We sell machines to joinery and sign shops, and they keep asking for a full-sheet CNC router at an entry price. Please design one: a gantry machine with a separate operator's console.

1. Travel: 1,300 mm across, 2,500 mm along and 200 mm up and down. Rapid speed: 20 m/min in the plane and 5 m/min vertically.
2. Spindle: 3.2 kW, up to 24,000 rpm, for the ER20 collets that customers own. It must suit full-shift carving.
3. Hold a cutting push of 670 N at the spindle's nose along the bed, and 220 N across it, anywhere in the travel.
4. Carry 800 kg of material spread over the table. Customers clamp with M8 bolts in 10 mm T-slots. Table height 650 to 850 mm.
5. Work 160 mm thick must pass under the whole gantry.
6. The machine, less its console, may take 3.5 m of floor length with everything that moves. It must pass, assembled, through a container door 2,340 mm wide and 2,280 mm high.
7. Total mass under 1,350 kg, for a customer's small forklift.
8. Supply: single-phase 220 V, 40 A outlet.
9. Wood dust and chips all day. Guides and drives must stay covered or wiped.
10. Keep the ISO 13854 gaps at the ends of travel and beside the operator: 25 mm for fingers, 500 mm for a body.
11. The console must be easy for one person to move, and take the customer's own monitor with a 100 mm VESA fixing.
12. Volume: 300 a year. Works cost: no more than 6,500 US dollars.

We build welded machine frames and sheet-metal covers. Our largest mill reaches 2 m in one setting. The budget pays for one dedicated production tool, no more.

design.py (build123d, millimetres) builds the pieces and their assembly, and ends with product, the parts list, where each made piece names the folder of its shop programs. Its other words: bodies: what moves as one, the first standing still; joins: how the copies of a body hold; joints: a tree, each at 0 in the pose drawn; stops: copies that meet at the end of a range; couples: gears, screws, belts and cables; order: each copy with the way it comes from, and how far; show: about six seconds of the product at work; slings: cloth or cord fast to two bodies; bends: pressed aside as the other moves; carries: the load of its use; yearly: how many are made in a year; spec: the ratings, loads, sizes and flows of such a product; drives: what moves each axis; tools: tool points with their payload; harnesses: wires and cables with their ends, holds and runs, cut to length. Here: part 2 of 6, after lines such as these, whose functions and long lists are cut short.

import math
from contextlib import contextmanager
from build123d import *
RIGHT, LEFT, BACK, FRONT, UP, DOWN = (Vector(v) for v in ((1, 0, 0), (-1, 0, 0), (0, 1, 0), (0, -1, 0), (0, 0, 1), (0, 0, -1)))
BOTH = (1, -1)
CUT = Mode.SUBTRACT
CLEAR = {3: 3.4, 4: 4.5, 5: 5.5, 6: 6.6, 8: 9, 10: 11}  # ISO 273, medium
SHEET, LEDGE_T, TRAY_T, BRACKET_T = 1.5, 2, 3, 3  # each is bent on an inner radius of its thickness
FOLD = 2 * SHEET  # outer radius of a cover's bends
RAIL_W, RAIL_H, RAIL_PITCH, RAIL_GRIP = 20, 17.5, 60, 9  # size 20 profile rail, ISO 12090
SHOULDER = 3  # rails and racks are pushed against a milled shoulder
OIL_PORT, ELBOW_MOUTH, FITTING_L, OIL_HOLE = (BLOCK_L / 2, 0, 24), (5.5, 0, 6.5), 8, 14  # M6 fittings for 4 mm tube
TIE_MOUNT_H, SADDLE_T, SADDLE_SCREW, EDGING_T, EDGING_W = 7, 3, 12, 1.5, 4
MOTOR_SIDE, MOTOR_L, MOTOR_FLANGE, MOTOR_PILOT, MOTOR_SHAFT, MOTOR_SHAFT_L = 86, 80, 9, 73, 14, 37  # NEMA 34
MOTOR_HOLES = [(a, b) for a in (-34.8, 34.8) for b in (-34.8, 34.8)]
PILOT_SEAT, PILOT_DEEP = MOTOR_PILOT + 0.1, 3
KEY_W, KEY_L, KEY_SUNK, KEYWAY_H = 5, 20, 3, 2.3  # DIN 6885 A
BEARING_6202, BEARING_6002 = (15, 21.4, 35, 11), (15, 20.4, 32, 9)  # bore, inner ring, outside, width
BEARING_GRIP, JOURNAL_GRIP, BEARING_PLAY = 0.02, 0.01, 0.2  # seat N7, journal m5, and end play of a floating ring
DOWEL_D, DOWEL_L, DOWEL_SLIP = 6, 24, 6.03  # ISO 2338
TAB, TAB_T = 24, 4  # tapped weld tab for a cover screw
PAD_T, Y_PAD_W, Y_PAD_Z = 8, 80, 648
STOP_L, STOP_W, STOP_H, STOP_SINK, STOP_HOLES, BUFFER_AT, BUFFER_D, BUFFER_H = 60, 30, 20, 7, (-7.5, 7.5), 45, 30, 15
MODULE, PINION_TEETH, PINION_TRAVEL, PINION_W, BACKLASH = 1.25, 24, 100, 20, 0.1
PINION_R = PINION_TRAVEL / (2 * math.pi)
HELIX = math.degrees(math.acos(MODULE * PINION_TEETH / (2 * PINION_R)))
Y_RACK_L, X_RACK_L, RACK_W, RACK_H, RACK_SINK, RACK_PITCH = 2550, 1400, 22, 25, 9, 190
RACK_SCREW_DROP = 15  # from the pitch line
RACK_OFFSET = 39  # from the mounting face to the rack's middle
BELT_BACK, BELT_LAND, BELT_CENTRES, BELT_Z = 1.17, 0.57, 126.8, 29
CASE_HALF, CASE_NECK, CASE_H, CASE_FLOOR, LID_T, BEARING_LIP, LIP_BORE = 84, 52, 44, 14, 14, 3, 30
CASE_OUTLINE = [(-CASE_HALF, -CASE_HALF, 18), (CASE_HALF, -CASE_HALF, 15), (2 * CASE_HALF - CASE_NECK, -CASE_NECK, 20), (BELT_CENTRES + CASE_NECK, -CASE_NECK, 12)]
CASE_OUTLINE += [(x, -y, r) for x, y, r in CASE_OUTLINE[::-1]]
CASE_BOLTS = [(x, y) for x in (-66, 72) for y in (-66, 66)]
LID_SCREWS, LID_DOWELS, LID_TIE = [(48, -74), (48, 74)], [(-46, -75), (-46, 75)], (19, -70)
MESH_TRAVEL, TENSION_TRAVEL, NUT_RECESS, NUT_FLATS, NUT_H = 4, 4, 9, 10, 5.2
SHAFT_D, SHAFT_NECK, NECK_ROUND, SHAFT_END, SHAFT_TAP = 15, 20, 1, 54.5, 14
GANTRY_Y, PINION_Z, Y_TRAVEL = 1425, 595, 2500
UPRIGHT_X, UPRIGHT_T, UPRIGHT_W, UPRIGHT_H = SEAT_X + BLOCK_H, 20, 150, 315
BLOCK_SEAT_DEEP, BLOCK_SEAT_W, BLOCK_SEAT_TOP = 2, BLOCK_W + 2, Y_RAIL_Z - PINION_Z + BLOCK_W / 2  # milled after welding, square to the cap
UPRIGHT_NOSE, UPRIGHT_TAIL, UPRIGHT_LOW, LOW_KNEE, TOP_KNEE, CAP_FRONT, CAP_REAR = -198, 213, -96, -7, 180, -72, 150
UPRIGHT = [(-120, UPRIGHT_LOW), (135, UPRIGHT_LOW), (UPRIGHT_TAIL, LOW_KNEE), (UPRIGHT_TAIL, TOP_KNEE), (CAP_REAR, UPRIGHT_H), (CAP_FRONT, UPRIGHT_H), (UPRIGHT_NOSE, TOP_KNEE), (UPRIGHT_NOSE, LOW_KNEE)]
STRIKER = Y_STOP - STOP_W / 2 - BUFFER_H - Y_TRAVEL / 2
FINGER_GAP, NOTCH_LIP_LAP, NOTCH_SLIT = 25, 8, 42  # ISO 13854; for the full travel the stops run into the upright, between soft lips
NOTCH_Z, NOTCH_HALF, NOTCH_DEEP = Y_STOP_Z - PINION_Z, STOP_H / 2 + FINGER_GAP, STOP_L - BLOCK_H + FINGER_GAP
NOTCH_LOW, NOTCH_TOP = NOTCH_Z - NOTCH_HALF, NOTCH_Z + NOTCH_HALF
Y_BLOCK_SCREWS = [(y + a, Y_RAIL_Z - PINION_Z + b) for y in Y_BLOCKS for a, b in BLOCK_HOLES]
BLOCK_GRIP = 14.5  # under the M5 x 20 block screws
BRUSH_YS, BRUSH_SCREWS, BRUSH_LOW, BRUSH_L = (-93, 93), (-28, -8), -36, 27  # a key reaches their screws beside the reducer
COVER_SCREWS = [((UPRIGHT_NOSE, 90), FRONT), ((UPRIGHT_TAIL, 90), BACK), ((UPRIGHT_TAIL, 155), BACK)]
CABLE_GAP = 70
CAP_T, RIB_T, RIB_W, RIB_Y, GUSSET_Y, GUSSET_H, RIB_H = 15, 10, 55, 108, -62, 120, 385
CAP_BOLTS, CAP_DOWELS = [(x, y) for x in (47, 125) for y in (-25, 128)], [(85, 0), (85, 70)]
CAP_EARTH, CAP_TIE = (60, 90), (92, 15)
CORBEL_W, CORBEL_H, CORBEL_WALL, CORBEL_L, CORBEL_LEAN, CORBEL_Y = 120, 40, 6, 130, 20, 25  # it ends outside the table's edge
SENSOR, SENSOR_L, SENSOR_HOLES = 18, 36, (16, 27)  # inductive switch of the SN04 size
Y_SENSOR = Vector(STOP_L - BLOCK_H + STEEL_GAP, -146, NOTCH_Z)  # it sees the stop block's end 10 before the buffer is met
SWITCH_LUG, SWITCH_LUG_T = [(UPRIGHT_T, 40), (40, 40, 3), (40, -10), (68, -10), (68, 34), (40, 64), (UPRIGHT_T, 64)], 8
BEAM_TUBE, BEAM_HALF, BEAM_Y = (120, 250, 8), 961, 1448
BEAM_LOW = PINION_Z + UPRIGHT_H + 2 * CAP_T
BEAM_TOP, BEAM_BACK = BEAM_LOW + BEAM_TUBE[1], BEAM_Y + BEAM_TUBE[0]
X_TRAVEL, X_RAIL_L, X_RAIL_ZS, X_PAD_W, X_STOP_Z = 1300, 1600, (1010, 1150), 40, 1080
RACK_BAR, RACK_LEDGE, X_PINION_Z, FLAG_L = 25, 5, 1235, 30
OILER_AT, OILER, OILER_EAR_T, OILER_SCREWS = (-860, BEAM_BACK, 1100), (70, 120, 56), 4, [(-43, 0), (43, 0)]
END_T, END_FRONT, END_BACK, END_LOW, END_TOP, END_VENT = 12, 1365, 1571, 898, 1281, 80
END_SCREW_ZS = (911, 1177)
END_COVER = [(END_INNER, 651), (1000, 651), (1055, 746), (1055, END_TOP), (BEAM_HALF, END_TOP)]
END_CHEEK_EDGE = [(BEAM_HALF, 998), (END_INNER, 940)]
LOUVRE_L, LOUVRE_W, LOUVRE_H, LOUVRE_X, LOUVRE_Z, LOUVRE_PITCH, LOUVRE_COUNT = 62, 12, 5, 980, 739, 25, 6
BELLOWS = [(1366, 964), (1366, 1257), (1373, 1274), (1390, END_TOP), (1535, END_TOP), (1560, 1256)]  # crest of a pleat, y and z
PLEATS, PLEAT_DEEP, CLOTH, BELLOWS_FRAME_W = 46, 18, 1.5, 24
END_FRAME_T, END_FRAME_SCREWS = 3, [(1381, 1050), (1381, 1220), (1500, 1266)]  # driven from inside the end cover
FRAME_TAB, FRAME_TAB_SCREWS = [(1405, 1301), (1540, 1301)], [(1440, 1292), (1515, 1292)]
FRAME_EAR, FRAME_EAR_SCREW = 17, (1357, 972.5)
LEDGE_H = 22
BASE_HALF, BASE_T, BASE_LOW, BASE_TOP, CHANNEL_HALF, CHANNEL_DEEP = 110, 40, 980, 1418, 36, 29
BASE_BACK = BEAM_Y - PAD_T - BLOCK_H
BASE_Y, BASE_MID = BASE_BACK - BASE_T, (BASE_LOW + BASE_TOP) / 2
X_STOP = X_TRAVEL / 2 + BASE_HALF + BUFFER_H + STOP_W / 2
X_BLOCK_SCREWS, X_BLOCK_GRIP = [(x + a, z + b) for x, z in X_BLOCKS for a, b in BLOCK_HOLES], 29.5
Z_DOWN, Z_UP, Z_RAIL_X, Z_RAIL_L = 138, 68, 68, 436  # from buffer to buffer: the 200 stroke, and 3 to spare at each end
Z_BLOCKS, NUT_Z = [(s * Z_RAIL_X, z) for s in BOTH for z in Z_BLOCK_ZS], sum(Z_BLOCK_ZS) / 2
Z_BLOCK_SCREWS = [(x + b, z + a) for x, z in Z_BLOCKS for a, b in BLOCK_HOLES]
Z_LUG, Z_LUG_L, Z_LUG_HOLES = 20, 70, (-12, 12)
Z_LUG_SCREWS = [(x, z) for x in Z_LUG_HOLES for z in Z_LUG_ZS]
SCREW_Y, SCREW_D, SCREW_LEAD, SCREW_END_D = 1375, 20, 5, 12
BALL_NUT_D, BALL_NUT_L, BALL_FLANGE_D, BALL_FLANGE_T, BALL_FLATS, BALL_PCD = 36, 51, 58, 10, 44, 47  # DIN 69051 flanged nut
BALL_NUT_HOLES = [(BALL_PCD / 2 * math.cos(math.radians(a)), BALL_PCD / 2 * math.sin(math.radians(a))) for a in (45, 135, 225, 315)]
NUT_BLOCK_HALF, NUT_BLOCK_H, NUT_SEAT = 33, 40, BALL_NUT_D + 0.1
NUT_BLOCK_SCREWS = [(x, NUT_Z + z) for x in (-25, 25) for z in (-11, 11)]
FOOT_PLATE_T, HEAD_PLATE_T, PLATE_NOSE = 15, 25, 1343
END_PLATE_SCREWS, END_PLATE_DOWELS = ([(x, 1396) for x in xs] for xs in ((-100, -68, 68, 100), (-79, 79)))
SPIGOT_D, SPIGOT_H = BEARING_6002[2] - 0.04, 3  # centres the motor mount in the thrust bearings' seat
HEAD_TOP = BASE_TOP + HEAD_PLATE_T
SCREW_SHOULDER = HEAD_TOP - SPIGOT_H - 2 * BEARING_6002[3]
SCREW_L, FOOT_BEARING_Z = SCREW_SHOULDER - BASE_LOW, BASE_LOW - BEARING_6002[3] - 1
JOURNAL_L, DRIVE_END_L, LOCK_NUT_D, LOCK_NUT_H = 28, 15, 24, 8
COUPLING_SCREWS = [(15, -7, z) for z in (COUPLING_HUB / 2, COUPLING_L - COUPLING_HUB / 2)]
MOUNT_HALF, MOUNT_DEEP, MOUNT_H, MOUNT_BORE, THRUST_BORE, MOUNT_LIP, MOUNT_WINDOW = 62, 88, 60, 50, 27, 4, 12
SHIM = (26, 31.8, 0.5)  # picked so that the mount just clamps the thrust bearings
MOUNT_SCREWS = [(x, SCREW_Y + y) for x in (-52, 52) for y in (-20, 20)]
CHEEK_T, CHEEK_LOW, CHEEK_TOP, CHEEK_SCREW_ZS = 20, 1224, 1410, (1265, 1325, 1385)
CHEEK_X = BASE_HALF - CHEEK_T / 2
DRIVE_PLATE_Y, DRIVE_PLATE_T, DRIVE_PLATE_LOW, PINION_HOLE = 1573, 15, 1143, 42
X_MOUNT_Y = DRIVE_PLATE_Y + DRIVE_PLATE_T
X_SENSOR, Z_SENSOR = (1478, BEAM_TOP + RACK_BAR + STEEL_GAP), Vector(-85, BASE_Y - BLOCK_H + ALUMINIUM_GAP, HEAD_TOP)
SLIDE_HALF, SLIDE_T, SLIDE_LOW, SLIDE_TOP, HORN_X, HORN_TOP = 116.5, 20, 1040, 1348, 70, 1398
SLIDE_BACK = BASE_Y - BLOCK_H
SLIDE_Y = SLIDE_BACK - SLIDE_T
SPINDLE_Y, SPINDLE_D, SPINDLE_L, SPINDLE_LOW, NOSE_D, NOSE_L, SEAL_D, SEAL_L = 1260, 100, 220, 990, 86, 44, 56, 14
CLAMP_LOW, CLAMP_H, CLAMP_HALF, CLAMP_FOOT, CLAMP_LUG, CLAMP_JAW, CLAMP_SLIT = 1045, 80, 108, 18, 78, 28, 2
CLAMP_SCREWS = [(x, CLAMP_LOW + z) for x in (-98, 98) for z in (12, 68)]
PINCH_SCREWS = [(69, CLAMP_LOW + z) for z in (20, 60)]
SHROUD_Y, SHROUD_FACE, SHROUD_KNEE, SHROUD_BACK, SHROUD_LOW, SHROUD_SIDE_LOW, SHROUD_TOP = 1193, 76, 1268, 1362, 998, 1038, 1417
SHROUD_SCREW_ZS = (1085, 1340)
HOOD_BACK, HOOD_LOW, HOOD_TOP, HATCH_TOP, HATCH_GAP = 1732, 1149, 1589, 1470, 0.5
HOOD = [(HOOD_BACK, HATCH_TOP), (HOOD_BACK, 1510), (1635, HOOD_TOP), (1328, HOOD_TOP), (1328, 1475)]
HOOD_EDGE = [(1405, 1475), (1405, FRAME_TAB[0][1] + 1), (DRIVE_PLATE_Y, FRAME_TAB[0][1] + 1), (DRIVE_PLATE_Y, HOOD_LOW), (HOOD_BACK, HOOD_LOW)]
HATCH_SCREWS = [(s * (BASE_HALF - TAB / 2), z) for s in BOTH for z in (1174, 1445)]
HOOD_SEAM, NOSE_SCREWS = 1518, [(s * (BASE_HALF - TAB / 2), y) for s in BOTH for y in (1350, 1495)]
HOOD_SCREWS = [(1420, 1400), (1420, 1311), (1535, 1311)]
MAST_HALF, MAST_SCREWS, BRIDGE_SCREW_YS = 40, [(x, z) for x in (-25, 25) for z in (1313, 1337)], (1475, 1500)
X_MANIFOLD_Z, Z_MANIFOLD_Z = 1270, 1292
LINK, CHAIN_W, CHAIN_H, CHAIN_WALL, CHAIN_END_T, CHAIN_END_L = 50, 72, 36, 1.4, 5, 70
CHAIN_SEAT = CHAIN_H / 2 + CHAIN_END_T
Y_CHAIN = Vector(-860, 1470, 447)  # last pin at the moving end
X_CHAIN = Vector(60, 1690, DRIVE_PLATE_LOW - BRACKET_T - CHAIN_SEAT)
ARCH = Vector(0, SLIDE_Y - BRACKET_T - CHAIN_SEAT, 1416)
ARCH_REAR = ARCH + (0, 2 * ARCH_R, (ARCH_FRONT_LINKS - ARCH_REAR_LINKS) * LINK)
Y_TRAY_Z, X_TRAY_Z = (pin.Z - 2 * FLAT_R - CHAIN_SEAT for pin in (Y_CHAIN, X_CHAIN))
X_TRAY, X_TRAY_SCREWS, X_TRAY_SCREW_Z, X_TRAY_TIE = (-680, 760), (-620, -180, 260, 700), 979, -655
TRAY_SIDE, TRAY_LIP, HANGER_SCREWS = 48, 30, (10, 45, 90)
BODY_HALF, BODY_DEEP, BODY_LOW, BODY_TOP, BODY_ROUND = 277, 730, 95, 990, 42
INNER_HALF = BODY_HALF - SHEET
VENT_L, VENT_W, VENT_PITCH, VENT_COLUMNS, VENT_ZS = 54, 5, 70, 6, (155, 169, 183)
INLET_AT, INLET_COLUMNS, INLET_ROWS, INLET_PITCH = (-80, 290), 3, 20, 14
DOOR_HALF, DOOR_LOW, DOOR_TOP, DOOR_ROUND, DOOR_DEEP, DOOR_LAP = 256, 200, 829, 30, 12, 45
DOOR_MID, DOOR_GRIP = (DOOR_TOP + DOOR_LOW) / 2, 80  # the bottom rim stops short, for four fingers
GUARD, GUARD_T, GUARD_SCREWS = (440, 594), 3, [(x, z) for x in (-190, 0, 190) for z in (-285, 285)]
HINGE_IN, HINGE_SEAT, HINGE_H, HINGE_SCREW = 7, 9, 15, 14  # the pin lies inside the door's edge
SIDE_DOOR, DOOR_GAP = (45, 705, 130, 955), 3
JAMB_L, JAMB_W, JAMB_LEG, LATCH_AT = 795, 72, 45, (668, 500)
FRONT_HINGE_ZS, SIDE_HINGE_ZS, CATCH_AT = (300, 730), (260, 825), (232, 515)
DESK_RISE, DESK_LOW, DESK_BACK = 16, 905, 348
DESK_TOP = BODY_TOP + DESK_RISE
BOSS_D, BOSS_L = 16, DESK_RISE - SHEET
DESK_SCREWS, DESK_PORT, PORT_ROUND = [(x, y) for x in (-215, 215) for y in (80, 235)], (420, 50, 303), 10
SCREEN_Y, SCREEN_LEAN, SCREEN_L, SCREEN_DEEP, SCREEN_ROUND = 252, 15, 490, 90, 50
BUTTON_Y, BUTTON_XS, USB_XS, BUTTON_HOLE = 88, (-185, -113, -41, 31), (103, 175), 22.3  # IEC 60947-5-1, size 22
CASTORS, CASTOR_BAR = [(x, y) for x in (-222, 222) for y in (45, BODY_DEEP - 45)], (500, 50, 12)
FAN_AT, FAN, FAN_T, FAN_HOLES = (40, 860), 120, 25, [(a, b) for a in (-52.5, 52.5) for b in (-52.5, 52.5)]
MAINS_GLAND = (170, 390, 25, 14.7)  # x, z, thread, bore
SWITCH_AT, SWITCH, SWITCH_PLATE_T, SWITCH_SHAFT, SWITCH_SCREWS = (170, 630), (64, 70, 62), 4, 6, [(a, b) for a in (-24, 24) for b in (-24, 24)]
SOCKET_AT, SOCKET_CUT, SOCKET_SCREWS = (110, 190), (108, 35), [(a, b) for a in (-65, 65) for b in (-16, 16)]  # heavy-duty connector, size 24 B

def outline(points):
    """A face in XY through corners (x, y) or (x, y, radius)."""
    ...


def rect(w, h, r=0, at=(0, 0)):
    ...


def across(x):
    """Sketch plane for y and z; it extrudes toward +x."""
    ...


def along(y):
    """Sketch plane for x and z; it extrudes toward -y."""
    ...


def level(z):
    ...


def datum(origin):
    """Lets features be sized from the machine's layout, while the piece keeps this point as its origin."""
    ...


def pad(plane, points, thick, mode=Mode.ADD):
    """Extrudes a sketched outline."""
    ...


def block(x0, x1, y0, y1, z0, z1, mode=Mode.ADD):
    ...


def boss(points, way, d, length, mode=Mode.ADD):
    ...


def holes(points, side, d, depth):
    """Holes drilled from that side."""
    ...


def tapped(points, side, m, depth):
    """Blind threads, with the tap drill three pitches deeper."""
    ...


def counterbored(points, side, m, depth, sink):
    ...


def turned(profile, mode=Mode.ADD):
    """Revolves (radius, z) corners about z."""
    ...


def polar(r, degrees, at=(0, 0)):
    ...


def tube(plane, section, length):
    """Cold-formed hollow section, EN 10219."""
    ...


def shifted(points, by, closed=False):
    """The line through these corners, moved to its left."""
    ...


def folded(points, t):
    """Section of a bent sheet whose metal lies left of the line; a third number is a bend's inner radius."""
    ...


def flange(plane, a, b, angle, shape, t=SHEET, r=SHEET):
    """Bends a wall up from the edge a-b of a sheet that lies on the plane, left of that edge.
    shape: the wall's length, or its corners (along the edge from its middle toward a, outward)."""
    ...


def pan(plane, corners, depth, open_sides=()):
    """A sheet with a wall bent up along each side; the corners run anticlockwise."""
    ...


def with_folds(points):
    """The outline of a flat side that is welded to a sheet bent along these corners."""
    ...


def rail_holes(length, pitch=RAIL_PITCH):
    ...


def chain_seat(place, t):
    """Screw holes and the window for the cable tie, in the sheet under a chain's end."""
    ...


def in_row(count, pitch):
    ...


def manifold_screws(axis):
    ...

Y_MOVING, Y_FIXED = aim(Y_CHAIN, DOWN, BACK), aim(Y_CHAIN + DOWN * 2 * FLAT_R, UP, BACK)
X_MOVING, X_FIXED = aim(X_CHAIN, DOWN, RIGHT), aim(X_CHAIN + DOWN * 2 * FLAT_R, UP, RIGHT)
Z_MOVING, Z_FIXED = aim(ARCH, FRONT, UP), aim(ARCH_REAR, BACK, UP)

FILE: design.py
def make_reducer_lid():
    motor = [(BELT_CENTRES + a, b) for a, b in MOTOR_HOLES]
    seat, deep = BEARING_6202[2] / 2, BEARING_6202[3] + BEARING_PLAY
    with BuildPart() as lid:
        pad(level(0), CASE_OUTLINE, LID_T)
        with BuildSketch():  # the motor slides to tension the belt
            with Locations((BELT_CENTRES, 0)):
                SlotCenterToCenter(TENSION_TRAVEL, MOTOR_PILOT + 0.2)
            with Locations(*motor):
                SlotCenterToCenter(TENSION_TRAVEL, CLEAR[6])
            with Locations(*CASE_BOLTS):
                SlotCenterToCenter(MESH_TRAVEL, CLEAR[8])
        extrude(amount=LID_T, mode=CUT)
        with BuildSketch():  # these keep the motor's nuts from turning
            with Locations(*motor):
                SlotCenterToCenter(TENSION_TRAVEL + 6, NUT_FLATS + 0.3)
        extrude(amount=NUT_RECESS, mode=CUT)
        turned([(0, 0), (seat + 0.5, 0), (seat, 0.5), (seat, deep), (LIP_BORE / 2, deep), (LIP_BORE / 2, LID_T), (0, LID_T)], CUT)
        holes([(x, y, LID_T) for x, y in LID_SCREWS], UP, CLEAR[5], LID_T)
        holes([(x, y, LID_T) for x, y in LID_DOWELS], UP, DOWEL_SLIP, LID_T)
        holes([(LID_TIE[0] - SADDLE_SCREW, LID_TIE[1], LID_T)], UP, 5, LID_T)
    return lid.part


TRANSVERSE = math.atan(math.tan(math.radians(20)) / math.cos(math.radians(HELIX)))  # pressure angle in the plane of rotation


def keyway(d, middle):
    """Seat of a parallel key in a shaft along z, on its +x side."""
    pad(across(d / 2 - KEY_SUNK), rect(KEY_W, KEY_L, KEY_W / 2, (0, middle)), KEY_SUNK, CUT)


def make_pinion_shaft():
    base, tip, root = PINION_R * math.cos(TRANSVERSE), PINION_R + MODULE, PINION_R - 1.25 * MODULE
    twist, low = math.degrees(PINION_W * math.tan(math.radians(HELIX)) / PINION_R), -RACK_OFFSET - PINION_W / 2

    def half_tooth(r):
        a = math.acos(min(base / r, 1))
        return math.degrees((PINION_TRAVEL / PINION_TEETH / 2 - BACKLASH) / (2 * PINION_R) + math.tan(TRANSVERSE) - TRANSVERSE - math.tan(a) + a)

    with BuildPart() as shaft:
        with BuildSketch(level(low)) as gear:
            with BuildLine():
                for k in range(PINION_TEETH):
                    mid = k * 360 / PINION_TEETH - twist / 2
                    rise, fall = ([polar(r, mid + s * half_tooth(r)) for r in (root, PINION_R, tip)] for s in (-1, 1))
                    ThreePointArc(*rise)
                    Line(rise[-1], fall[-1])
                    ThreePointArc(*fall[::-1])
                    Line(fall[0], polar(root, mid + 360 / PINION_TEETH - half_tooth(root)))
            make_face()
        add(Solid.extrude_linear_with_rotation(gear.sketch.face(), (0, 0, low), (0, 0, PINION_W), twist))
        r = (SHAFT_D + JOURNAL_GRIP) / 2
        turned([(0, low), (root - 2, low), (root - 2, low + PINION_W), (SHAFT_NECK / 2, low + PINION_W, NECK_ROUND), (SHAFT_NECK / 2, BEARING_LIP),
                (r, BEARING_LIP), (r, SHAFT_END - 0.5), (r - 0.5, SHAFT_END), (0, SHAFT_END)])
        keyway(SHAFT_D, BELT_Z)
        tapped([(0, 0, SHAFT_END)], UP, 6, SHAFT_TAP)
    return shaft.part


# ---------------------------------------------------------------- Uprights

def make_right_upright_plate():
    """x runs outward from the guide blocks."""
    tail = [(UPRIGHT_TAIL, NOTCH_LOW), (STRIKER, NOTCH_LOW, 2), (STRIKER, NOTCH_TOP, 2), (UPRIGHT_TAIL, NOTCH_TOP)]
    nose = [(UPRIGHT_NOSE, NOTCH_TOP), (-STRIKER, NOTCH_TOP, 2), (-STRIKER, NOTCH_LOW, 2), (UPRIGHT_NOSE, NOTCH_LOW)]
    thick = UPRIGHT_T + BLOCK_SEAT_DEEP
    with BuildPart() as plate:
        pad(across(-BLOCK_SEAT_DEEP), UPRIGHT[:3] + tail + UPRIGHT[3:7] + nose + UPRIGHT[7:], thick)
        block(-BLOCK_SEAT_DEEP, 0, UPRIGHT_NOSE, UPRIGHT_TAIL, BLOCK_SEAT_TOP - BLOCK_SEAT_W, BLOCK_SEAT_TOP, CUT)
        holes([(UPRIGHT_T, 0, 0)], RIGHT, PINION_HOLE, thick)
        counterbored([(UPRIGHT_T, y, z) for y, z in Y_BLOCK_SCREWS], RIGHT, 5, UPRIGHT_T, UPRIGHT_T - BLOCK_GRIP)
        holes([(UPRIGHT_T, y, z) for z, y in CASE_BOLTS], RIGHT, 8, thick)
        holes([(UPRIGHT_T, y, z) for y in BRUSH_YS for z in BRUSH_SCREWS], RIGHT, CLEAR[5], thick)
        for (y, z), side in COVER_SCREWS:
            tapped([(UPRIGHT_T / 2, y, z)], side, 4, 8)
    return plate.part


def other_hand(part):
    with BuildPart() as mirrored:
        mirror(part, about=Plane.YZ)
    return mirrored.part


def make_left_upright_plate():
    return other_hand(make_right_upright_plate())


def rib(height):
    with BuildPart() as plate:
        pad(along(RIB_T / 2), [(0, 0), (0, -height), (RIB_W / 4, -height), (RIB_W, -RIB_W / 4), (RIB_W, 0)], RIB_T)
    return plate.part


def make_upright_rib():
    return rib(RIB_H)


def make_upright_gusset():
    return rib(GUSSET_H)


def make_switch_lug():
    with BuildPart() as lug:
        pad(along(SWITCH_LUG_T), SWITCH_LUG, SWITCH_LUG_T)
        holes([(Y_SENSOR.X + x, 0, 0) for x in SENSOR_HOLES], FRONT, 3, SWITCH_LUG_T)
    return lug.part


CORBEL_OUT, CORBEL_DROP = polar(CORBEL_L, 90 - CORBEL_LEAN)


def make_upright_cap():
    front, rear, out = CORBEL_Y - CORBEL_W / 2, CORBEL_Y + CORBEL_W / 2, -CORBEL_OUT - BLOCK_SEAT_DEEP - 3
    with BuildPart() as cap:
        pad(level(-CAP_T / 2), [(0, CAP_FRONT), (UPRIGHT_W, CAP_FRONT), (UPRIGHT_W, CAP_REAR), (0, CAP_REAR), (0, rear, 8), (out, rear), (out, front), (0, front, 8)], CAP_T)
        holes([(x, y, CAP_T / 2) for x, y in CAP_BOLTS], UP, CLEAR[10], CAP_T)
        holes([(x, y, CAP_T / 2) for x, y in CAP_DOWELS], UP, DOWEL_D, CAP_T)
        holes([(*CAP_EARTH, CAP_T / 2), (CAP_TIE[0], CAP_TIE[1] - SADDLE_SCREW, CAP_T / 2)], UP, 5, CAP_T)
    return cap.part


def make_corbel():
    """A channel along x, mitred to the upright's plate and cap."""
    lean = math.tan(math.radians(CORBEL_LEAN))
    with BuildPart() as corbel:
        pad(along(CORBEL_W / 2), [(0, 0), (CORBEL_L, 0), (CORBEL_L - CORBEL_H * lean, CORBEL_H), (CORBEL_H / lean, CORBEL_H)], CORBEL_W)
        block(0, CORBEL_L, CORBEL_WALL - CORBEL_W / 2, CORBEL_W / 2 - CORBEL_WALL, CORBEL_WALL, CORBEL_H, CUT)
    return corbel.part


DRIVE_COVER, CABLE_SIDES = shifted(UPRIGHT, -SHEET, True), {1: [3], -1: [3, 7]}
CABLE_OPENING = (2 * (UPRIGHT_W - 12), CABLE_GAP, 12)


def cover_wall(i, out=RIGHT):
    """The outer face of a drive cover's wall; z points inward."""
    a, b = (Vector(0, *DRIVE_COVER[k % len(DRIVE_COVER)]) for k in (i, i + 1))
    return Plane((a + b) / 2, x_dir=out, z_dir=RIGHT.cross(b - a))


def drive_cover(cable_sides):
    with BuildPart() as cover:
        pan(Plane((UPRIGHT_W, 0, 0), x_dir=FRONT, z_dir=LEFT), [(-y, z) for y, z in DRIVE_COVER[::-1]], UPRIGHT_W, open_sides=[2])
        pad(across(0), [shifted(UPRIGHT[3:5], -20)[1], *UPRIGHT[4:6], shifted(UPRIGHT[5:7], -20)[0]], UPRIGHT_W, CUT)  # it ends under the cap
        block(0, NOTCH_DEEP, UPRIGHT_NOSE - SHEET, UPRIGHT_TAIL + SHEET, NOTCH_LOW, NOTCH_TOP, CUT)
        pad(across(UPRIGHT_W - SHEET), rect(MOTOR_SIDE + 14, MOTOR_SIDE + 20, 6, (0, BELT_CENTRES)), SHEET, CUT)  # the motor reaches into the end cover
        for i in cable_sides:
            pad(cover_wall(i), rect(*CABLE_OPENING), SHEET, CUT)
        for (y, z), side in COVER_SCREWS:
            holes([(UPRIGHT_T / 2, y, z)], -side, CLEAR[4], SHEET)
    return cover.part


def make_right_drive_cover():
    return drive_cover(CABLE_SIDES[1])


def make_left_drive_cover():
    return other_hand(drive_cover(CABLE_SIDES[-1]))


def make_notch_lip():
    """Shuts the drive cover's notch; the stop folds its two halves aside"""
    edge, lap = UPRIGHT_T + 2, NOTCH_HALF + NOTCH_LIP_LAP
    half = [(0, NOTCH_HALF - 1), (edge, NOTCH_HALF - 1), (edge, lap), (NOTCH_DEEP + NOTCH_LIP_LAP, lap, 3)]
    with BuildPart() as lip:
        pad(level(0), half + [(p[0], -p[1], *p[2:]) for p in half[::-1]], SHEET)
        block(0, NOTCH_SLIT, -0.5, 0.5, 0, SHEET, CUT)
        block(NOTCH_SLIT - 1, NOTCH_SLIT, 8 - NOTCH_HALF, NOTCH_HALF - 8, 0, SHEET, CUT)
    return lip.part


Y_HANGER_AT = (BLOCK_SEAT_DEEP - UPRIGHT_X, Y_CHAIN.Y, Y_CHAIN.Z + CHAIN_SEAT)


def make_y_chain_hanger():
    x, y, z = Y_HANGER_AT
    with BuildPart() as hanger, datum(Y_HANGER_AT):
        pad(along(y + 15), folded([(Y_CHAIN.X - MAST_HALF, z), (x + BRACKET_T, z), (x + BRACKET_T, z + 70)], BRACKET_T), CHAIN_END_L + 15)
        chain_seat(Y_MOVING, BRACKET_T)
    return hanger.part


# ---------------------------------------------------------------- Beam

BEAM_AT = (0, (BEAM_Y + BEAM_BACK) / 2, (BEAM_LOW + BEAM_TOP) / 2)
X_RACK_Y, X_RACK_Z = X_MOUNT_Y - RACK_OFFSET, X_PINION_Z - PINION_R
RACK_LEDGE_H = X_RACK_Z + MODULE - RACK_H - BEAM_TOP
END_MID = (END_FRONT + END_BACK) / 2


def make_gantry_beam():
    with BuildPart() as beam:
        tube(across(-BEAM_HALF), BEAM_TUBE, 2 * BEAM_HALF)
        with datum(BEAM_AT):
            holes([(s * X_STOP + x, BEAM_Y, X_STOP_Z) for s in BOTH for x in STOP_HOLES], FRONT, 6, BEAM_TUBE[2])
            holes([(x, BEAM_BACK, X_TRAY_SCREW_Z) for x in X_TRAY_SCREWS], BACK, 6, BEAM_TUBE[2])
            holes([Vector(OILER_AT) + p for p in OILER_SCREWS], BACK, 6, BEAM_TUBE[2])
    return beam.part


def make_beam_foot():
    with BuildPart() as foot:
        block(0, UPRIGHT_W, END_FRONT - GANTRY_Y, CAP_REAR, -CAP_T / 2, CAP_T / 2)
        holes([(x, y, CAP_T / 2) for x, y in CAP_BOLTS], UP, 10, CAP_T)
        holes([(x, y, CAP_T / 2) for x, y in CAP_DOWELS], UP, DOWEL_SLIP, CAP_T)
    return foot.part


def make_x_rail_pad():
    with BuildPart() as bar:
        block(-X_RAIL_L / 2, X_RAIL_L / 2, -PAD_T, 0, -X_PAD_W / 2, X_PAD_W / 2)
        block(-X_RAIL_L / 2, X_RAIL_L / 2, -PAD_T - SHOULDER, 0, -X_PAD_W / 2, -RAIL_W / 2)
        holes([(x, -PAD_T, 0) for x in rail_holes(X_RAIL_L)], FRONT, 5, PAD_T)
    return bar.part


def make_rack_bar():
    """The rack stands on its ledge."""
    with BuildPart() as bar:
        block(-X_RACK_L / 2, X_RACK_L / 2, RACK_LEDGE - RACK_BAR, RACK_LEDGE, 0, RACK_BAR)
        block(-X_RACK_L / 2, X_RACK_L / 2, 0, RACK_LEDGE, RACK_LEDGE_H, RACK_BAR, CUT)
        holes([(x, 0, X_RACK_Z - RACK_SCREW_DROP - BEAM_TOP) for x in rail_holes(X_RACK_L, RACK_PITCH)], BACK, 6, RACK_BAR)
    return bar.part


def make_home_flag():
    with BuildPart() as flag:
        Box(FLAG_L, RACK_BAR, RACK_BAR, align=(Align.CENTER, Align.CENTER, Align.MIN))
    return flag.part


def make_beam_end_plate():
    with BuildPart() as plate, datum(BEAM_AT):
        block(-END_T / 2, END_T / 2, END_FRONT, END_BACK, END_LOW, END_TOP - SHEET)
        holes([(END_T / 2, *BEAM_AT[1:])], RIGHT, END_VENT, END_T)
        holes([(END_T / 2, y, z) for y, z in END_FRAME_SCREWS], RIGHT, CLEAR[4], END_T)
        tapped([(0, END_FRONT, z) for z in END_SCREW_ZS], FRONT, 4, 8)
        tapped([(0, END_BACK, z) for z in END_SCREW_ZS], BACK, 4, 8)
    return plate.part


def make_bellows_ledge():
    deep = BEAM_Y - BELLOWS[0][0]
    with BuildPart() as ledge:
        pad(across(-BEAM_HALF), folded([(-deep, LEDGE_H), (-deep, 0), (0, 0), (0, LEDGE_H + 12)], LEDGE_T), 2 * BEAM_HALF)
    return ledge.part


BELLOWS_AT = (0, *BELLOWS[0])


def make_bellows_frame():
    """At the carriage. Its tab and ear stand outside the pleats, where a key reaches their screws."""
    y, z = BELLOWS[0]
    rim = [(y - FRAME_EAR, z, 3), (y - FRAME_EAR, z + FRAME_EAR, 3), (y, z + FRAME_EAR), *BELLOWS[1:4], *FRAME_TAB, BELLOWS[-1]]
    with BuildPart() as frame, datum(BELLOWS_AT):
        pad(across(-SHEET / 2), rim + shifted(BELLOWS, -BELLOWS_FRAME_W)[::-1], SHEET)
        holes([(SHEET / 2, *p) for p in (*FRAME_TAB_SCREWS, FRAME_EAR_SCREW)], RIGHT, CLEAR[4], SHEET)
    return frame.part


def make_bellows_end_frame():
    with BuildPart() as frame, datum(BELLOWS_AT):
        pad(across(-END_FRAME_T / 2), BELLOWS + shifted(BELLOWS, -BELLOWS_FRAME_W)[::-1], END_FRAME_T)
        holes([(END_FRAME_T / 2, y, z) for y, z in END_FRAME_SCREWS], RIGHT, 4, END_FRAME_T)
    return frame.part


END_COVER_AT = (BEAM_HALF, 0, BEAM_LOW)
END_CHEEK = with_folds(END_COVER) + END_CHEEK_EDGE
LOUVRE_ZS = [LOUVRE_Z + i * LOUVRE_PITCH for i in range(LOUVRE_COUNT)]


def make_end_cover():
    deep = END_BACK - END_FRONT
    with BuildPart() as cover, datum(END_COVER_AT):
        pad(along(deep / 2), folded(END_COVER, SHEET), deep)
    return cover.part


def end_cheek(hand):
    """Drawn flat, with its louvres rising along z; they open downward on the machine."""
    x, w, l, h = hand * LOUVRE_X, LOUVRE_W / 2, LOUVRE_L / 2, LOUVRE_H
    with BuildPart() as cheek, datum((hand * BEAM_HALF, BEAM_LOW, 0)):
        pad(level(0), [(hand * p[0], *p[1:]) for p in END_CHEEK], SHEET)
        holes([(hand * (BEAM_HALF + END_T / 2), y, SHEET) for y in END_SCREW_ZS], UP, CLEAR[4], SHEET)
        with Locations(*[(x, y) for y in LOUVRE_ZS]):
            block(-l, l, -w, w, 0, SHEET, CUT)
            facets = [[(-l, w, 0), (h - l, -w, h), (l - h, -w, h), (l, w, 0)]] + [[(s * l, w, 0), (s * l, -w, 0), (s * (l - h), -w, h)] for s in BOTH]
            add([Solid.extrude(Face(Wire.make_polygon(facet)), (0, 0, SHEET)) for facet in facets])
    return cheek.part


def make_right_end_cheek():
    return end_cheek(1)


def make_left_end_cheek():
    return end_cheek(-1)


X_TRAY_AT = (0, BEAM_BACK, X_TRAY_Z)


def make_x_chain_tray():
    rim, floor = X_CHAIN.Y + TRAY_SIDE, X_TRAY_Z - TRAY_T
    with BuildPart() as tray, datum(X_TRAY_AT):
        pad(across(X_TRAY[0]), folded([(BEAM_BACK, X_TRAY_SCREW_Z + 15), (BEAM_BACK, floor), (rim, floor), (rim, floor + TRAY_LIP)], TRAY_T), X_TRAY[1] - X_TRAY[0])
        holes([(x, BEAM_BACK, X_TRAY_SCREW_Z) for x in X_TRAY_SCREWS], FRONT, CLEAR[6], TRAY_T)
        holes([(X_TRAY_TIE - SADDLE_SCREW, X_CHAIN.Y, X_TRAY_Z)], UP, 5, TRAY_T)
        chain_seat(X_FIXED, TRAY_T)
    return tray.part


# ---------------------------------------------------------------- Carriage

BASE_AT = (0, BASE_Y, BASE_MID)
FOOT_PLATE_AT, HEAD_PLATE_AT, MOUNT_AT = (0, SCREW_Y, BASE_LOW), (0, SCREW_Y, BASE_TOP), (0, SCREW_Y, HEAD_TOP)
DRIVE_PLATE_AT = (0, X_MOUNT_Y, X_PINION_Z)
CHEEK_SCREWS = [(s * CHEEK_X, z) for s in BOTH for z in CHEEK_SCREW_ZS]
SINK = 7  # counterbore for an M6 head


def make_z_base():
    ridge, front = Z_RAIL_X - RAIL_W / 2, BASE_Y - SHOULDER
    with BuildPart() as base, datum(BASE_AT):
        block(-BASE_HALF, BASE_HALF, BASE_Y, BASE_BACK, BASE_LOW, BASE_TOP)
        block(-ridge, ridge, front, BASE_Y, BASE_LOW, BASE_TOP)  # the rails' shoulders
        block(-CHANNEL_HALF, CHANNEL_HALF, front, BASE_Y + CHANNEL_DEEP, BASE_LOW, BASE_TOP, CUT)
        counterbored([(x, front, z) for x, z in X_BLOCK_SCREWS], FRONT, 5, BASE_T + SHOULDER, BASE_T + SHOULDER - X_BLOCK_GRIP)
        counterbored([(x, BASE_Y, z) for x, z in CHEEK_SCREWS], FRONT, 6, BASE_T, SINK)
        tapped([(s * Z_RAIL_X, BASE_Y, BASE_MID + z) for s in BOTH for z in rail_holes(Z_RAIL_L)], FRONT, 5, 13)
        for z, side in ((BASE_TOP, UP), (BASE_LOW, DOWN)):
            tapped([(x, y, z) for x, y in END_PLATE_SCREWS], side, 6, 14)
            holes([(x, y, z) for x, y in END_PLATE_DOWELS], side, DOWEL_D, DOWEL_L / 2 + 3)
        holes([(x, BASE_BACK, X_MANIFOLD_Z) for x in manifold_screws("X")], BACK, 4, BASE_T - CHANNEL_DEEP)
    return base.part


def end_plate_outline():
    return [(-BASE_HALF, PLATE_NOSE, 8), (BASE_HALF, PLATE_NOSE, 8), (BASE_HALF, BASE_BACK), (-BASE_HALF, BASE_BACK)]


def make_z_foot_plate():
    seat, floor = (BEARING_6002[2] - BEARING_GRIP) / 2, FOOT_BEARING_Z - BASE_LOW
    with BuildPart() as plate:
        with datum(FOOT_PLATE_AT):
            pad(level(BASE_LOW), end_plate_outline(), -FOOT_PLATE_T)
            counterbored([(x, y, BASE_LOW - FOOT_PLATE_T) for x, y in END_PLATE_SCREWS], DOWN, 6, FOOT_PLATE_T, SINK)
            holes([(x, y, BASE_LOW) for x, y in END_PLATE_DOWELS], UP, DOWEL_SLIP, FOOT_PLATE_T)
            for s in BOTH:
                tapped([(s * BASE_HALF, *FRAME_EAR_SCREW)], RIGHT * s, 4, 8)
        turned([(0, 0), (seat + 0.5, 0), (seat, -0.5), (seat, floor), (THRUST_BORE / 2, floor), (THRUST_BORE / 2, floor - 1), (0, floor - 1)], CUT)  # a 6002, in which the screw floats
    return plate.part


def make_z_head_plate():
    seat, floor = BEARING_6002[2] / 2, SCREW_SHOULDER - SHIM[2] - BASE_TOP
    with BuildPart() as plate:
        with datum(HEAD_PLATE_AT):
            pad(level(BASE_TOP), end_plate_outline(), HEAD_PLATE_T)
            counterbored([(x, y, HEAD_TOP) for x, y in END_PLATE_SCREWS], UP, 6, HEAD_PLATE_T, SINK)
            holes([(x, y, HEAD_TOP) for x, y in MOUNT_SCREWS], UP, 6, HEAD_PLATE_T)
            holes([(x, y, HEAD_TOP) for x, y in END_PLATE_DOWELS], UP, DOWEL_SLIP, HEAD_PLATE_T)
            tapped([Z_SENSOR + BACK * y for y in SENSOR_HOLES], UP, 3, 9)
        turned([(0, 0), (THRUST_BORE / 2, 0), (THRUST_BORE / 2, floor), (seat, floor), (seat, HEAD_PLATE_T - 0.5), (seat + 0.5, HEAD_PLATE_T), (0, HEAD_PLATE_T)], CUT)  # two 7002
    return plate.part


COUPLING_Z = SCREW_SHOULDER + JOURNAL_L


def make_z_motor_mount():
    """Its spigot also holds the thrust bearings down."""
    with BuildPart() as mount:
        with BuildSketch():
            RectangleRounded(2 * MOUNT_HALF, MOUNT_DEEP, 8)
        extrude(amount=MOUNT_H)
        boss([(0, 0, 0)], DOWN, SPIGOT_D, SPIGOT_H)
        for d, depth in ((THRUST_BORE, MOUNT_H + SPIGOT_H), (MOUNT_BORE, MOUNT_H - MOUNT_LIP), (PILOT_SEAT, PILOT_DEEP)):  # NEMA 34 pilot on top
            holes([(0, 0, MOUNT_H)], UP, d, depth)
        tapped([(x, y, MOUNT_H) for x, y in MOTOR_HOLES], UP, 6, 14)
        holes([(x, y - SCREW_Y, MOUNT_H) for x, y in MOUNT_SCREWS], UP, CLEAR[6], MOUNT_H)
        holes([(x, -MOUNT_DEEP / 2, COUPLING_Z - HEAD_TOP + z) for x, y, z in COUPLING_SCREWS], FRONT, MOUNT_WINDOW, MOUNT_DEEP / 2)  # for the coupling's key
    return mount.part


CHEEK_AT = (0, BASE_BACK, CHEEK_LOW)


def make_carriage_cheek():
    with BuildPart() as cheek, datum(CHEEK_AT):
        block(-CHEEK_T / 2, CHEEK_T / 2, BASE_BACK, DRIVE_PLATE_Y, CHEEK_LOW, CHEEK_TOP)
        tapped([(0, BASE_BACK, z) for z in CHEEK_SCREW_ZS], FRONT, 6, 14)
        tapped([(0, DRIVE_PLATE_Y, z) for z in CHEEK_SCREW_ZS], BACK, 6, 14)
        tapped([(0, y, CHEEK_TOP) for y in BRIDGE_SCREW_YS], UP, 5, 12)
        holes([(CHEEK_T / 2, y, z) for y, z in HOOD_SCREWS + FRAME_TAB_SCREWS], RIGHT, 4, CHEEK_T)
        holes([(CHEEK_T / 2, X_SENSOR[0], X_SENSOR[1] + z) for z in SENSOR_HOLES], RIGHT, 3, CHEEK_T)
    return cheek.part


def make_x_drive_plate():
    with BuildPart() as plate, datum(DRIVE_PLATE_AT):
        block(-BASE_HALF, BASE_HALF, DRIVE_PLATE_Y, X_MOUNT_Y, DRIVE_PLATE_LOW, CHEEK_TOP)
        holes([DRIVE_PLATE_AT], BACK, PINION_HOLE, DRIVE_PLATE_T)
        holes([(x, X_MOUNT_Y, X_PINION_Z + z) for z, x in CASE_BOLTS], BACK, 8, DRIVE_PLATE_T)
        holes([(x, X_MOUNT_Y, z) for x, z in CHEEK_SCREWS], BACK, CLEAR[6], DRIVE_PLATE_T)
        tapped([(x, X_MOUNT_Y - DRIVE_PLATE_T / 2, DRIVE_PLATE_LOW) for x in HANGER_SCREWS], DOWN, 5, 12)
    return plate.part


X_HANGER_AT = (0, DRIVE_PLATE_Y, DRIVE_PLATE_LOW)

def make_x_chain_hanger():
    near, far = X_CHAIN.X - CHAIN_END_L, X_CHAIN.Y + MAST_HALF
    with BuildPart() as hanger, datum(X_HANGER_AT):
        pad(level(DRIVE_PLATE_LOW), [(near, DRIVE_PLATE_Y), (CHEEK_X, DRIVE_PLATE_Y), (CHEEK_X, X_MOUNT_Y + 10), (X_CHAIN.X + 15, far, 5), (near, far, 5)], -BRACKET_T)
        holes([(x, X_MOUNT_Y - DRIVE_PLATE_T / 2, DRIVE_PLATE_LOW) for x in HANGER_SCREWS], UP, CLEAR[5], BRACKET_T)
        chain_seat(X_MOVING, BRACKET_T)
    return hanger.part


BRIDGE_AT = (0, ARCH_REAR.Y - CHAIN_SEAT, CHEEK_TOP)


def make_arch_bridge():
    y, top, foot = BRIDGE_AT[1], ARCH_REAR.Z - 15, CHEEK_TOP + 25
    with BuildPart() as bridge, datum(BRIDGE_AT):
        pad(across(2 - BASE_HALF), folded([(BRIDGE_SCREW_YS[0] - 12, CHEEK_TOP), (y, CHEEK_TOP), (y, top)], BRACKET_T), 2 * BASE_HALF - 4)
        for s in BOTH:
            pad(along(y), [(s * BASE_HALF, foot), (s * MAST_HALF, foot, 20), (s * MAST_HALF, top), (s * BASE_HALF, top)], BRACKET_T, CUT)
        holes([(s * CHEEK_X, v, CHEEK_TOP) for s in BOTH for v in BRIDGE_SCREW_YS], DOWN, CLEAR[5], BRACKET_T)
        chain_seat(Z_FIXED, BRACKET_T)
    return bridge.part


HOOD_AT = (0, ARCH_REAR.Y, HOOD_TOP)


def make_carriage_hood():
    """With the nose off, its open notch lets it lift past the chain."""
    with BuildPart() as hood, datum(HOOD_AT):
        pad(across(-BASE_HALF), folded(HOOD[:3] + [(HOOD_SEAM, HOOD_TOP)], SHEET), 2 * BASE_HALF)
        pad(level(HOOD_TOP), rect(2 * MAST_HALF + 6, 2 * (ARCH_REAR.Y + CHAIN_SEAT - HOOD_SEAM), 3, (0, HOOD_SEAM)), -SHEET, CUT)
    return hood.part


def make_hood_nose():
    """It slides out sideways under the chain's arch, and bares the Z motor, coupling and switch."""
    half = BASE_HALF - HATCH_GAP
    with BuildPart() as nose, datum(HOOD_AT):
        pad(across(-half), folded([(HOOD_SEAM - HATCH_GAP, HOOD_TOP)] + HOOD[3:], SHEET), 2 * half)
        holes([(x, y, HOOD_TOP) for x, y in NOSE_SCREWS], UP, CLEAR[5], SHEET)
    return nose.part


def make_hood_hatch():
    """The X belt, motor and mesh are set and changed through here"""
    with BuildPart() as hatch, datum(HOOD_AT):
        block(HATCH_GAP - BASE_HALF, BASE_HALF - HATCH_GAP, HOOD_BACK - SHEET, HOOD_BACK, HOOD_LOW, HATCH_TOP - HATCH_GAP)
        holes([(x, HOOD_BACK, z) for x, z in HATCH_SCREWS], BACK, CLEAR[5], SHEET)
    return hatch.part


def make_weld_tab():
    with BuildPart() as tab:
        Box(TAB, TAB, TAB_T, align=(Align.CENTER, Align.CENTER, Align.MIN))
        holes([(0, 0, TAB_T)], UP, 4, TAB_T)
    return tab.part


def make_hood_side():
    with BuildPart() as side, datum(HOOD_AT):
        pad(across(-SHEET / 2), with_folds(HOOD)[1:] + HOOD_EDGE, SHEET)
        holes([(SHEET / 2, y, z) for y, z in HOOD_SCREWS], RIGHT, CLEAR[4], SHEET)
    return side.part


# ---------------------------------------------------------------- Slide

SLIDE_AT, NUT_BLOCK_AT, CLAMP_AT = (0, SLIDE_Y, BASE_MID), (0, SCREW_Y, NUT_Z - NUT_BLOCK_H / 2), (0, SPINDLE_Y, CLAMP_LOW)
Z_OIL_HOLES = [(x, z + math.copysign(OIL_PORT[0] + ELBOW_MOUTH[2], NUT_Z - z)) for x, z in Z_BLOCKS] + [(0, NUT_Z)]


def make_z_plate():
    half = [(SLIDE_HALF, SLIDE_LOW, 5), (SLIDE_HALF, HORN_TOP, 5), (HORN_X, HORN_TOP, 5), (HORN_X, SLIDE_TOP, 12)]
    with BuildPart() as plate, datum(SLIDE_AT):
        pad(along(SLIDE_BACK), half + [(-x, z, r) for x, z, r in half[::-1]], SLIDE_T)
        counterbored([(x, SLIDE_Y, z) for x, z in Z_BLOCK_SCREWS], FRONT, 5, SLIDE_T, SLIDE_T - BLOCK_GRIP)
        counterbored([(x, SLIDE_Y, z) for x, z in NUT_BLOCK_SCREWS + Z_LUG_SCREWS], FRONT, 6, SLIDE_T, SINK)
        holes([(x, SLIDE_Y, z) for x, z in Z_OIL_HOLES], FRONT, OIL_HOLE, SLIDE_T)
        holes([(x, SLIDE_Y, Z_MANIFOLD_Z) for x in manifold_screws("Z")], FRONT, 4, SLIDE_T)
        holes([(x, SLIDE_Y, z) for x, z in CLAMP_SCREWS], FRONT, 8, SLIDE_T)
        holes([(x, SLIDE_Y, z) for x, z in MAST_SCREWS], FRONT, 5, SLIDE_T)
        for s in BOTH:
            tapped([(s * SLIDE_HALF, SLIDE_Y + SLIDE_T / 2, z) for z in SHROUD_SCREW_ZS], RIGHT * s, 4, 8)
    return plate.part


def make_z_stop_lug():
    """On the Z plate's back; it meets the buffers on the head or foot plate."""
    with BuildPart() as lug:
        Box(Z_LUG_L, Z_LUG, Z_LUG)
        holes([(x, -Z_LUG / 2, 0) for x in Z_LUG_HOLES], FRONT, 6, Z_LUG)
    return lug.part


def make_nut_block():
    seat = NUT_SEAT / 2
    with BuildPart() as nut_block:
        block(-NUT_BLOCK_HALF, NUT_BLOCK_HALF, SLIDE_BACK - SCREW_Y, BALL_FLATS / 2, 0, NUT_BLOCK_H)
        turned([(0, 0), (seat + 0.5, 0), (seat, 0.5), (seat, NUT_BLOCK_H), (0, NUT_BLOCK_H)], CUT)
        tapped([(x, y, 0) for x, y in BALL_NUT_HOLES], DOWN, 6, 12)
        with datum(NUT_BLOCK_AT):
            tapped([(x, SLIDE_BACK, z) for x, z in NUT_BLOCK_SCREWS], FRONT, 6, 14)
            holes([(0, SLIDE_BACK, NUT_Z)], FRONT, 6, SCREW_Y - SLIDE_BACK)  # oil for the ball nut
    return nut_block.part


def clamp_outline():
    r = SLIDE_Y - SPINDLE_Y
    foot = r - CLAMP_FOOT
    collar = [(CLAMP_HALF, r), (-CLAMP_HALF, r), (-CLAMP_HALF, foot), (-r, foot, 12), (-r, -r, r), (r - CLAMP_JAW - 4, -r, 40)]
    return outline(collar + [(r - 4, -CLAMP_JAW, 12), (CLAMP_LUG, -CLAMP_JAW), (CLAMP_LUG, foot, 11), (CLAMP_HALF, foot)])


def make_spindle_clamp():
    seat = SPINDLE_D / 2
    with BuildPart() as clamp:
        extrude(clamp_outline(), CLAMP_H, UP)
        turned([(0, 0), (seat, 0), (seat, CLAMP_H - 0.5), (seat + 0.5, CLAMP_H), (0, CLAMP_H)], CUT)
        with datum(CLAMP_AT):
            holes([(x, SLIDE_Y, z) for x, z in CLAMP_SCREWS], BACK, CLEAR[8], CLAMP_FOOT)
            tapped([(x, SPINDLE_Y, z) for x, z in PINCH_SCREWS], FRONT, 8, 20)
            holes([(x, SPINDLE_Y, z) for x, z in PINCH_SCREWS], BACK, CLEAR[8], CLAMP_JAW)
        block(0, CLAMP_LUG, -CLAMP_SLIT / 2, CLAMP_SLIT / 2, 0, CLAMP_H, CUT)
    return clamp.part


MAST_AT = (0, SLIDE_Y, SLIDE_TOP)


def make_arch_mast():
    low, top = MAST_SCREWS[0][1] - 10, ARCH.Z - 12
    with BuildPart() as mast, datum(MAST_AT):
        pad(along(SLIDE_Y), rect(2 * MAST_HALF, top - low, 4, (0, (top + low) / 2)), BRACKET_T)
        holes([(x, SLIDE_Y, z) for x, z in MAST_SCREWS], BACK, CLEAR[5], BRACKET_T)
        chain_seat(Z_MOVING, BRACKET_T)
    return mast.part


SHROUD_AT = (0, SHROUD_Y, SHROUD_TOP)
SHROUD_HALF = SLIDE_HALF + SHEET


def make_spindle_shroud():
    """x across, y down from its top edge, z inward."""
    facet = Vector(SHROUD_HALF - SHROUD_FACE, SHROUD_KNEE - SHROUD_Y)
    first = facet.get_angle(RIGHT)
    back1, back2 = (FOLD * math.tan(math.radians(a / 2)) for a in (first, 90 - first))
    tall, short, half, wide = SHROUD_TOP - SHROUD_LOW, SHROUD_TOP - SHROUD_SIDE_LOW, SHROUD_FACE - back1, facet.length - back1 - back2
    with BuildPart() as shroud:
        block(-half, half, 0, tall, 0, SHEET)
        for s in BOTH:
            top, low = (s * tall / 2, wide), (s * (tall / 2 - short), wide)
            wall = flange(Plane.XY, *[(s * half, 0), (s * half, tall)][::s], first, [(-s * tall / 2, 0), (s * tall / 2, 0), top, low])
            flange(wall, *[top, low][::s], 90 - first, SHROUD_BACK - SHROUD_KNEE - back2)
            holes([(s * SHROUD_HALF, SHROUD_TOP - z, SLIDE_Y + SLIDE_T / 2 - SHROUD_Y) for z in SHROUD_SCREW_ZS], RIGHT * s, CLEAR[4], SHEET)
    return shroud.part


def make_shroud_top():
    rear, notch = SLIDE_Y + 4, ARCH.Y - CHAIN_H / 2 - 3
    half = [(SHROUD_FACE, SHROUD_Y, FOLD), (SHROUD_HALF, SHROUD_KNEE, FOLD), (SHROUD_HALF, rear), (MAST_HALF + 2, rear), (MAST_HALF + 2, notch, 2)]
    with BuildPart() as top, datum(SHROUD_AT):
        pad(level(SHROUD_TOP), half + [(-p[0], *p[1:]) for p in half[::-1]], SHEET)
    return top.part


# ---------------------------------------------------------------- Console

BODY_AT = (0, 0, BODY_LOW)
BODY_SIDE = [(0, BODY_LOW), (BODY_DEEP, BODY_LOW, FOLD), (BODY_DEEP, BODY_TOP), (0, BODY_TOP, BODY_ROUND)]


def desk_port(z):
    """The buttons' wires go down through here."""
    pad(level(z), rect(*DESK_PORT[:2], PORT_ROUND, (0, DESK_PORT[2])), -SHEET, CUT)


def make_console_front():
    """Front and top in one."""
    with BuildPart() as front, datum(BODY_AT):
        pad(across(-INNER_HALF), folded([(BODY_DEEP, BODY_TOP), (0, BODY_TOP, BODY_ROUND - SHEET), (0, BODY_LOW)], SHEET), 2 * INNER_HALF)
        pad(along(SHEET), rect(2 * (DOOR_HALF - DOOR_LAP), DOOR_TOP - DOOR_LOW - 2 * DOOR_LAP, 8, (0, DOOR_MID)), SHEET, CUT)
        holes([(x, 0, DOOR_MID + z) for x, z in GUARD_SCREWS], FRONT, CLEAR[5], SHEET)
        with Locations(*[(x, 0, z) for x in in_row(VENT_COLUMNS, VENT_PITCH) for z in VENT_ZS]):
            pad(along(SHEET), rect(VENT_L, VENT_W, VENT_W / 2), SHEET, CUT)
        holes([(CATCH_AT[0], 0, CATCH_AT[1])] + [(HINGE_IN + HINGE_SCREW - DOOR_HALF, 0, z) for z in FRONT_HINGE_ZS], FRONT, CLEAR[4], SHEET)
        holes([(x, y, BODY_TOP) for x, y in DESK_SCREWS], UP, CLEAR[6], SHEET)
        desk_port(BODY_TOP)
    return front.part


def make_console_back():
    """Floor and back in one."""
    with BuildPart() as back, datum(BODY_AT):
        pad(across(-INNER_HALF), folded([(SHEET, BODY_LOW), (BODY_DEEP, BODY_LOW), (BODY_DEEP, BODY_TOP - SHEET)], SHEET), 2 * INNER_HALF)
        holes([(x, y, BODY_LOW) for x, y in CASTORS], DOWN, CLEAR[10], SHEET)
        holes([(MAINS_GLAND[0], BODY_DEEP, MAINS_GLAND[1])], BACK, MAINS_GLAND[2] + 0.5, SHEET)
        holes([(SWITCH_AT[0], BODY_DEEP, SWITCH_AT[1])], BACK, 2 * SWITCH_SHAFT, SHEET)
        pad(along(BODY_DEEP), rect(*SOCKET_CUT, 2, SOCKET_AT), SHEET, CUT)
        for (x, z), pattern in ((FAN_AT, FAN_HOLES), (SWITCH_AT, SWITCH_SCREWS), (SOCKET_AT, SOCKET_SCREWS)):
            holes([(x + a, BODY_DEEP, z + b) for a, b in pattern], BACK, CLEAR[4], SHEET)
        with Locations(*[(x, 0, z) for x in in_row(INLET_COLUMNS, VENT_PITCH) for z in in_row(INLET_ROWS, INLET_PITCH)]):
            pad(along(BODY_DEEP), rect(VENT_L, VENT_W, VENT_W / 2, INLET_AT), SHEET, CUT)
        for z in range(-48, 49, 8):  # the fan's grille
            pad(along(BODY_DEEP), rect(2 * round(math.sqrt((FAN / 2 - 4) ** 2 - z ** 2)), VENT_W, VENT_W / 2, (FAN_AT[0], FAN_AT[1] + z)), SHEET, CUT)
    return back.part


def make_console_side():
    with BuildPart() as side, datum(BODY_AT):
        pad(across(0), BODY_SIDE, SHEET)
    return side.part


def make_console_door_frame():
    y0, y1, z0, z1 = SIDE_DOOR
    with BuildPart() as side, datum(BODY_AT):
        pad(across(0), BODY_SIDE, SHEET)
        pad(across(0), rect(y1 - y0 + 2 * DOOR_GAP, z1 - z0 + 2 * DOOR_GAP, 2, ((y0 + y1) / 2, (z0 + z1) / 2)), SHEET, CUT)
    return side.part


def make_door_jamb():
    with BuildPart() as jamb:
        pad(level(-JAMB_L / 2), folded([(0, JAMB_W), (0, 0), (JAMB_LEG, 0)], SHEET), JAMB_L)
        holes([(0, SIDE_DOOR[0] + HINGE_IN + HINGE_SCREW - SHEET, z - sum(SIDE_DOOR[2:]) / 2) for z in SIDE_HINGE_ZS], LEFT, CLEAR[4], SHEET)
        holes([(BODY_HALF - DOOR_HALF + HINGE_SCREW - HINGE_SEAT, 0, z - sum(SIDE_DOOR[2:]) / 2) for z in FRONT_HINGE_ZS], FRONT, CLEAR[4], SHEET)
    return jamb.part


def make_front_door():
    """x from the hinged edge, y down from its top, z inward. The rim is left open round the two lower corners"""
    w, h, r, wall = 2 * DOOR_HALF, DOOR_TOP - DOOR_LOW, DOOR_ROUND, DOOR_DEEP - FOLD
    with BuildPart() as door:
        pad(level(0), [(FOLD, FOLD), (w - FOLD, FOLD), (w - FOLD, h - FOLD, r - FOLD), (FOLD, h - FOLD, r - FOLD)], SHEET)
        for a, b in (((FOLD, FOLD), (w - FOLD, FOLD)), ((w - FOLD, FOLD), (w - FOLD, h - r)), ((w - r - DOOR_GRIP, h - FOLD), (r, h - FOLD)), ((FOLD, h - r), (FOLD, FOLD))):
            flange(Plane.XY, a, b, 90, wall)
    return door.part


def make_guard_window():
    """Behind the front door: the units' lamps are read through it, and it takes a tool to remove"""
    with BuildPart() as guard:
        with BuildSketch():
            RectangleRounded(*GUARD, 8)
        extrude(amount=GUARD_T)
        holes(GUARD_SCREWS, DOWN, CLEAR[5], GUARD_T)
    return guard.part


def make_side_door():
    y0, y1, z0, z1 = SIDE_DOOR
    with BuildPart() as door:
        pan(Plane.XY, [(0, 0), (y1 - y0, 0), (y1 - y0, z1 - z0), (0, z1 - z0)], DOOR_DEEP)
        holes([(LATCH_AT[0] - y0, LATCH_AT[1] - z0, 0)], DOWN, BUTTON_HOLE, SHEET)
    return door.part


def make_castor_bar():
    with BuildPart() as bar:
        Box(*CASTOR_BAR, align=(Align.CENTER, Align.CENTER, Align.MIN))
        holes([(x, 0, 0) for x, y in CASTORS[::2]], DOWN, 10, CASTOR_BAR[2])
    return bar.part


def make_weld_boss():
    with BuildPart() as spacer:
        Cylinder(BOSS_D / 2, BOSS_L, align=(Align.CENTER, Align.CENTER, Align.MIN))
        chamfer(spacer.edges().sort_by(Axis.Z)[-1], 0.5)
        holes([(0, 0, BOSS_L)], UP, 6, BOSS_L)
    return spacer.part


DESK_AT = (0, 0, BODY_TOP)
DESK_HALF = DOOR_HALF - SHEET


def make_desk():
    with BuildPart() as desk, datum(DESK_AT):
        line = [(DESK_BACK, BODY_TOP), (DESK_BACK, DESK_TOP), (-DESK_RISE, DESK_TOP, BODY_ROUND + BOSS_L), (-DESK_RISE, DESK_LOW), (0, DESK_LOW)]
        pad(across(-DESK_HALF), folded(line, SHEET), 2 * DESK_HALF)
        desk_port(DESK_TOP)
    return desk.part


def make_desk_side():
    with BuildPart() as side, datum(DESK_AT):
        pad(across(-SHEET / 2), [(DESK_BACK, BODY_TOP), (DESK_BACK, DESK_TOP, FOLD), (-DESK_RISE, DESK_TOP, BODY_ROUND + DESK_RISE), (-DESK_RISE, DESK_LOW, FOLD),
                                 (0, DESK_LOW), (0, BODY_TOP, BODY_ROUND - 1)], SHEET)
    return side.part


SCREEN_RAKE = math.tan(math.radians(SCREEN_LEAN))  # how the hood's foot rises along its face with depth


def screen_outline(depth):
    low = depth * SCREEN_RAKE
    return [(-DOOR_HALF, low), (DOOR_HALF, low), (DOOR_HALF, SCREEN_L, SCREEN_ROUND), (-DOOR_HALF, SCREEN_L, SCREEN_ROUND)]
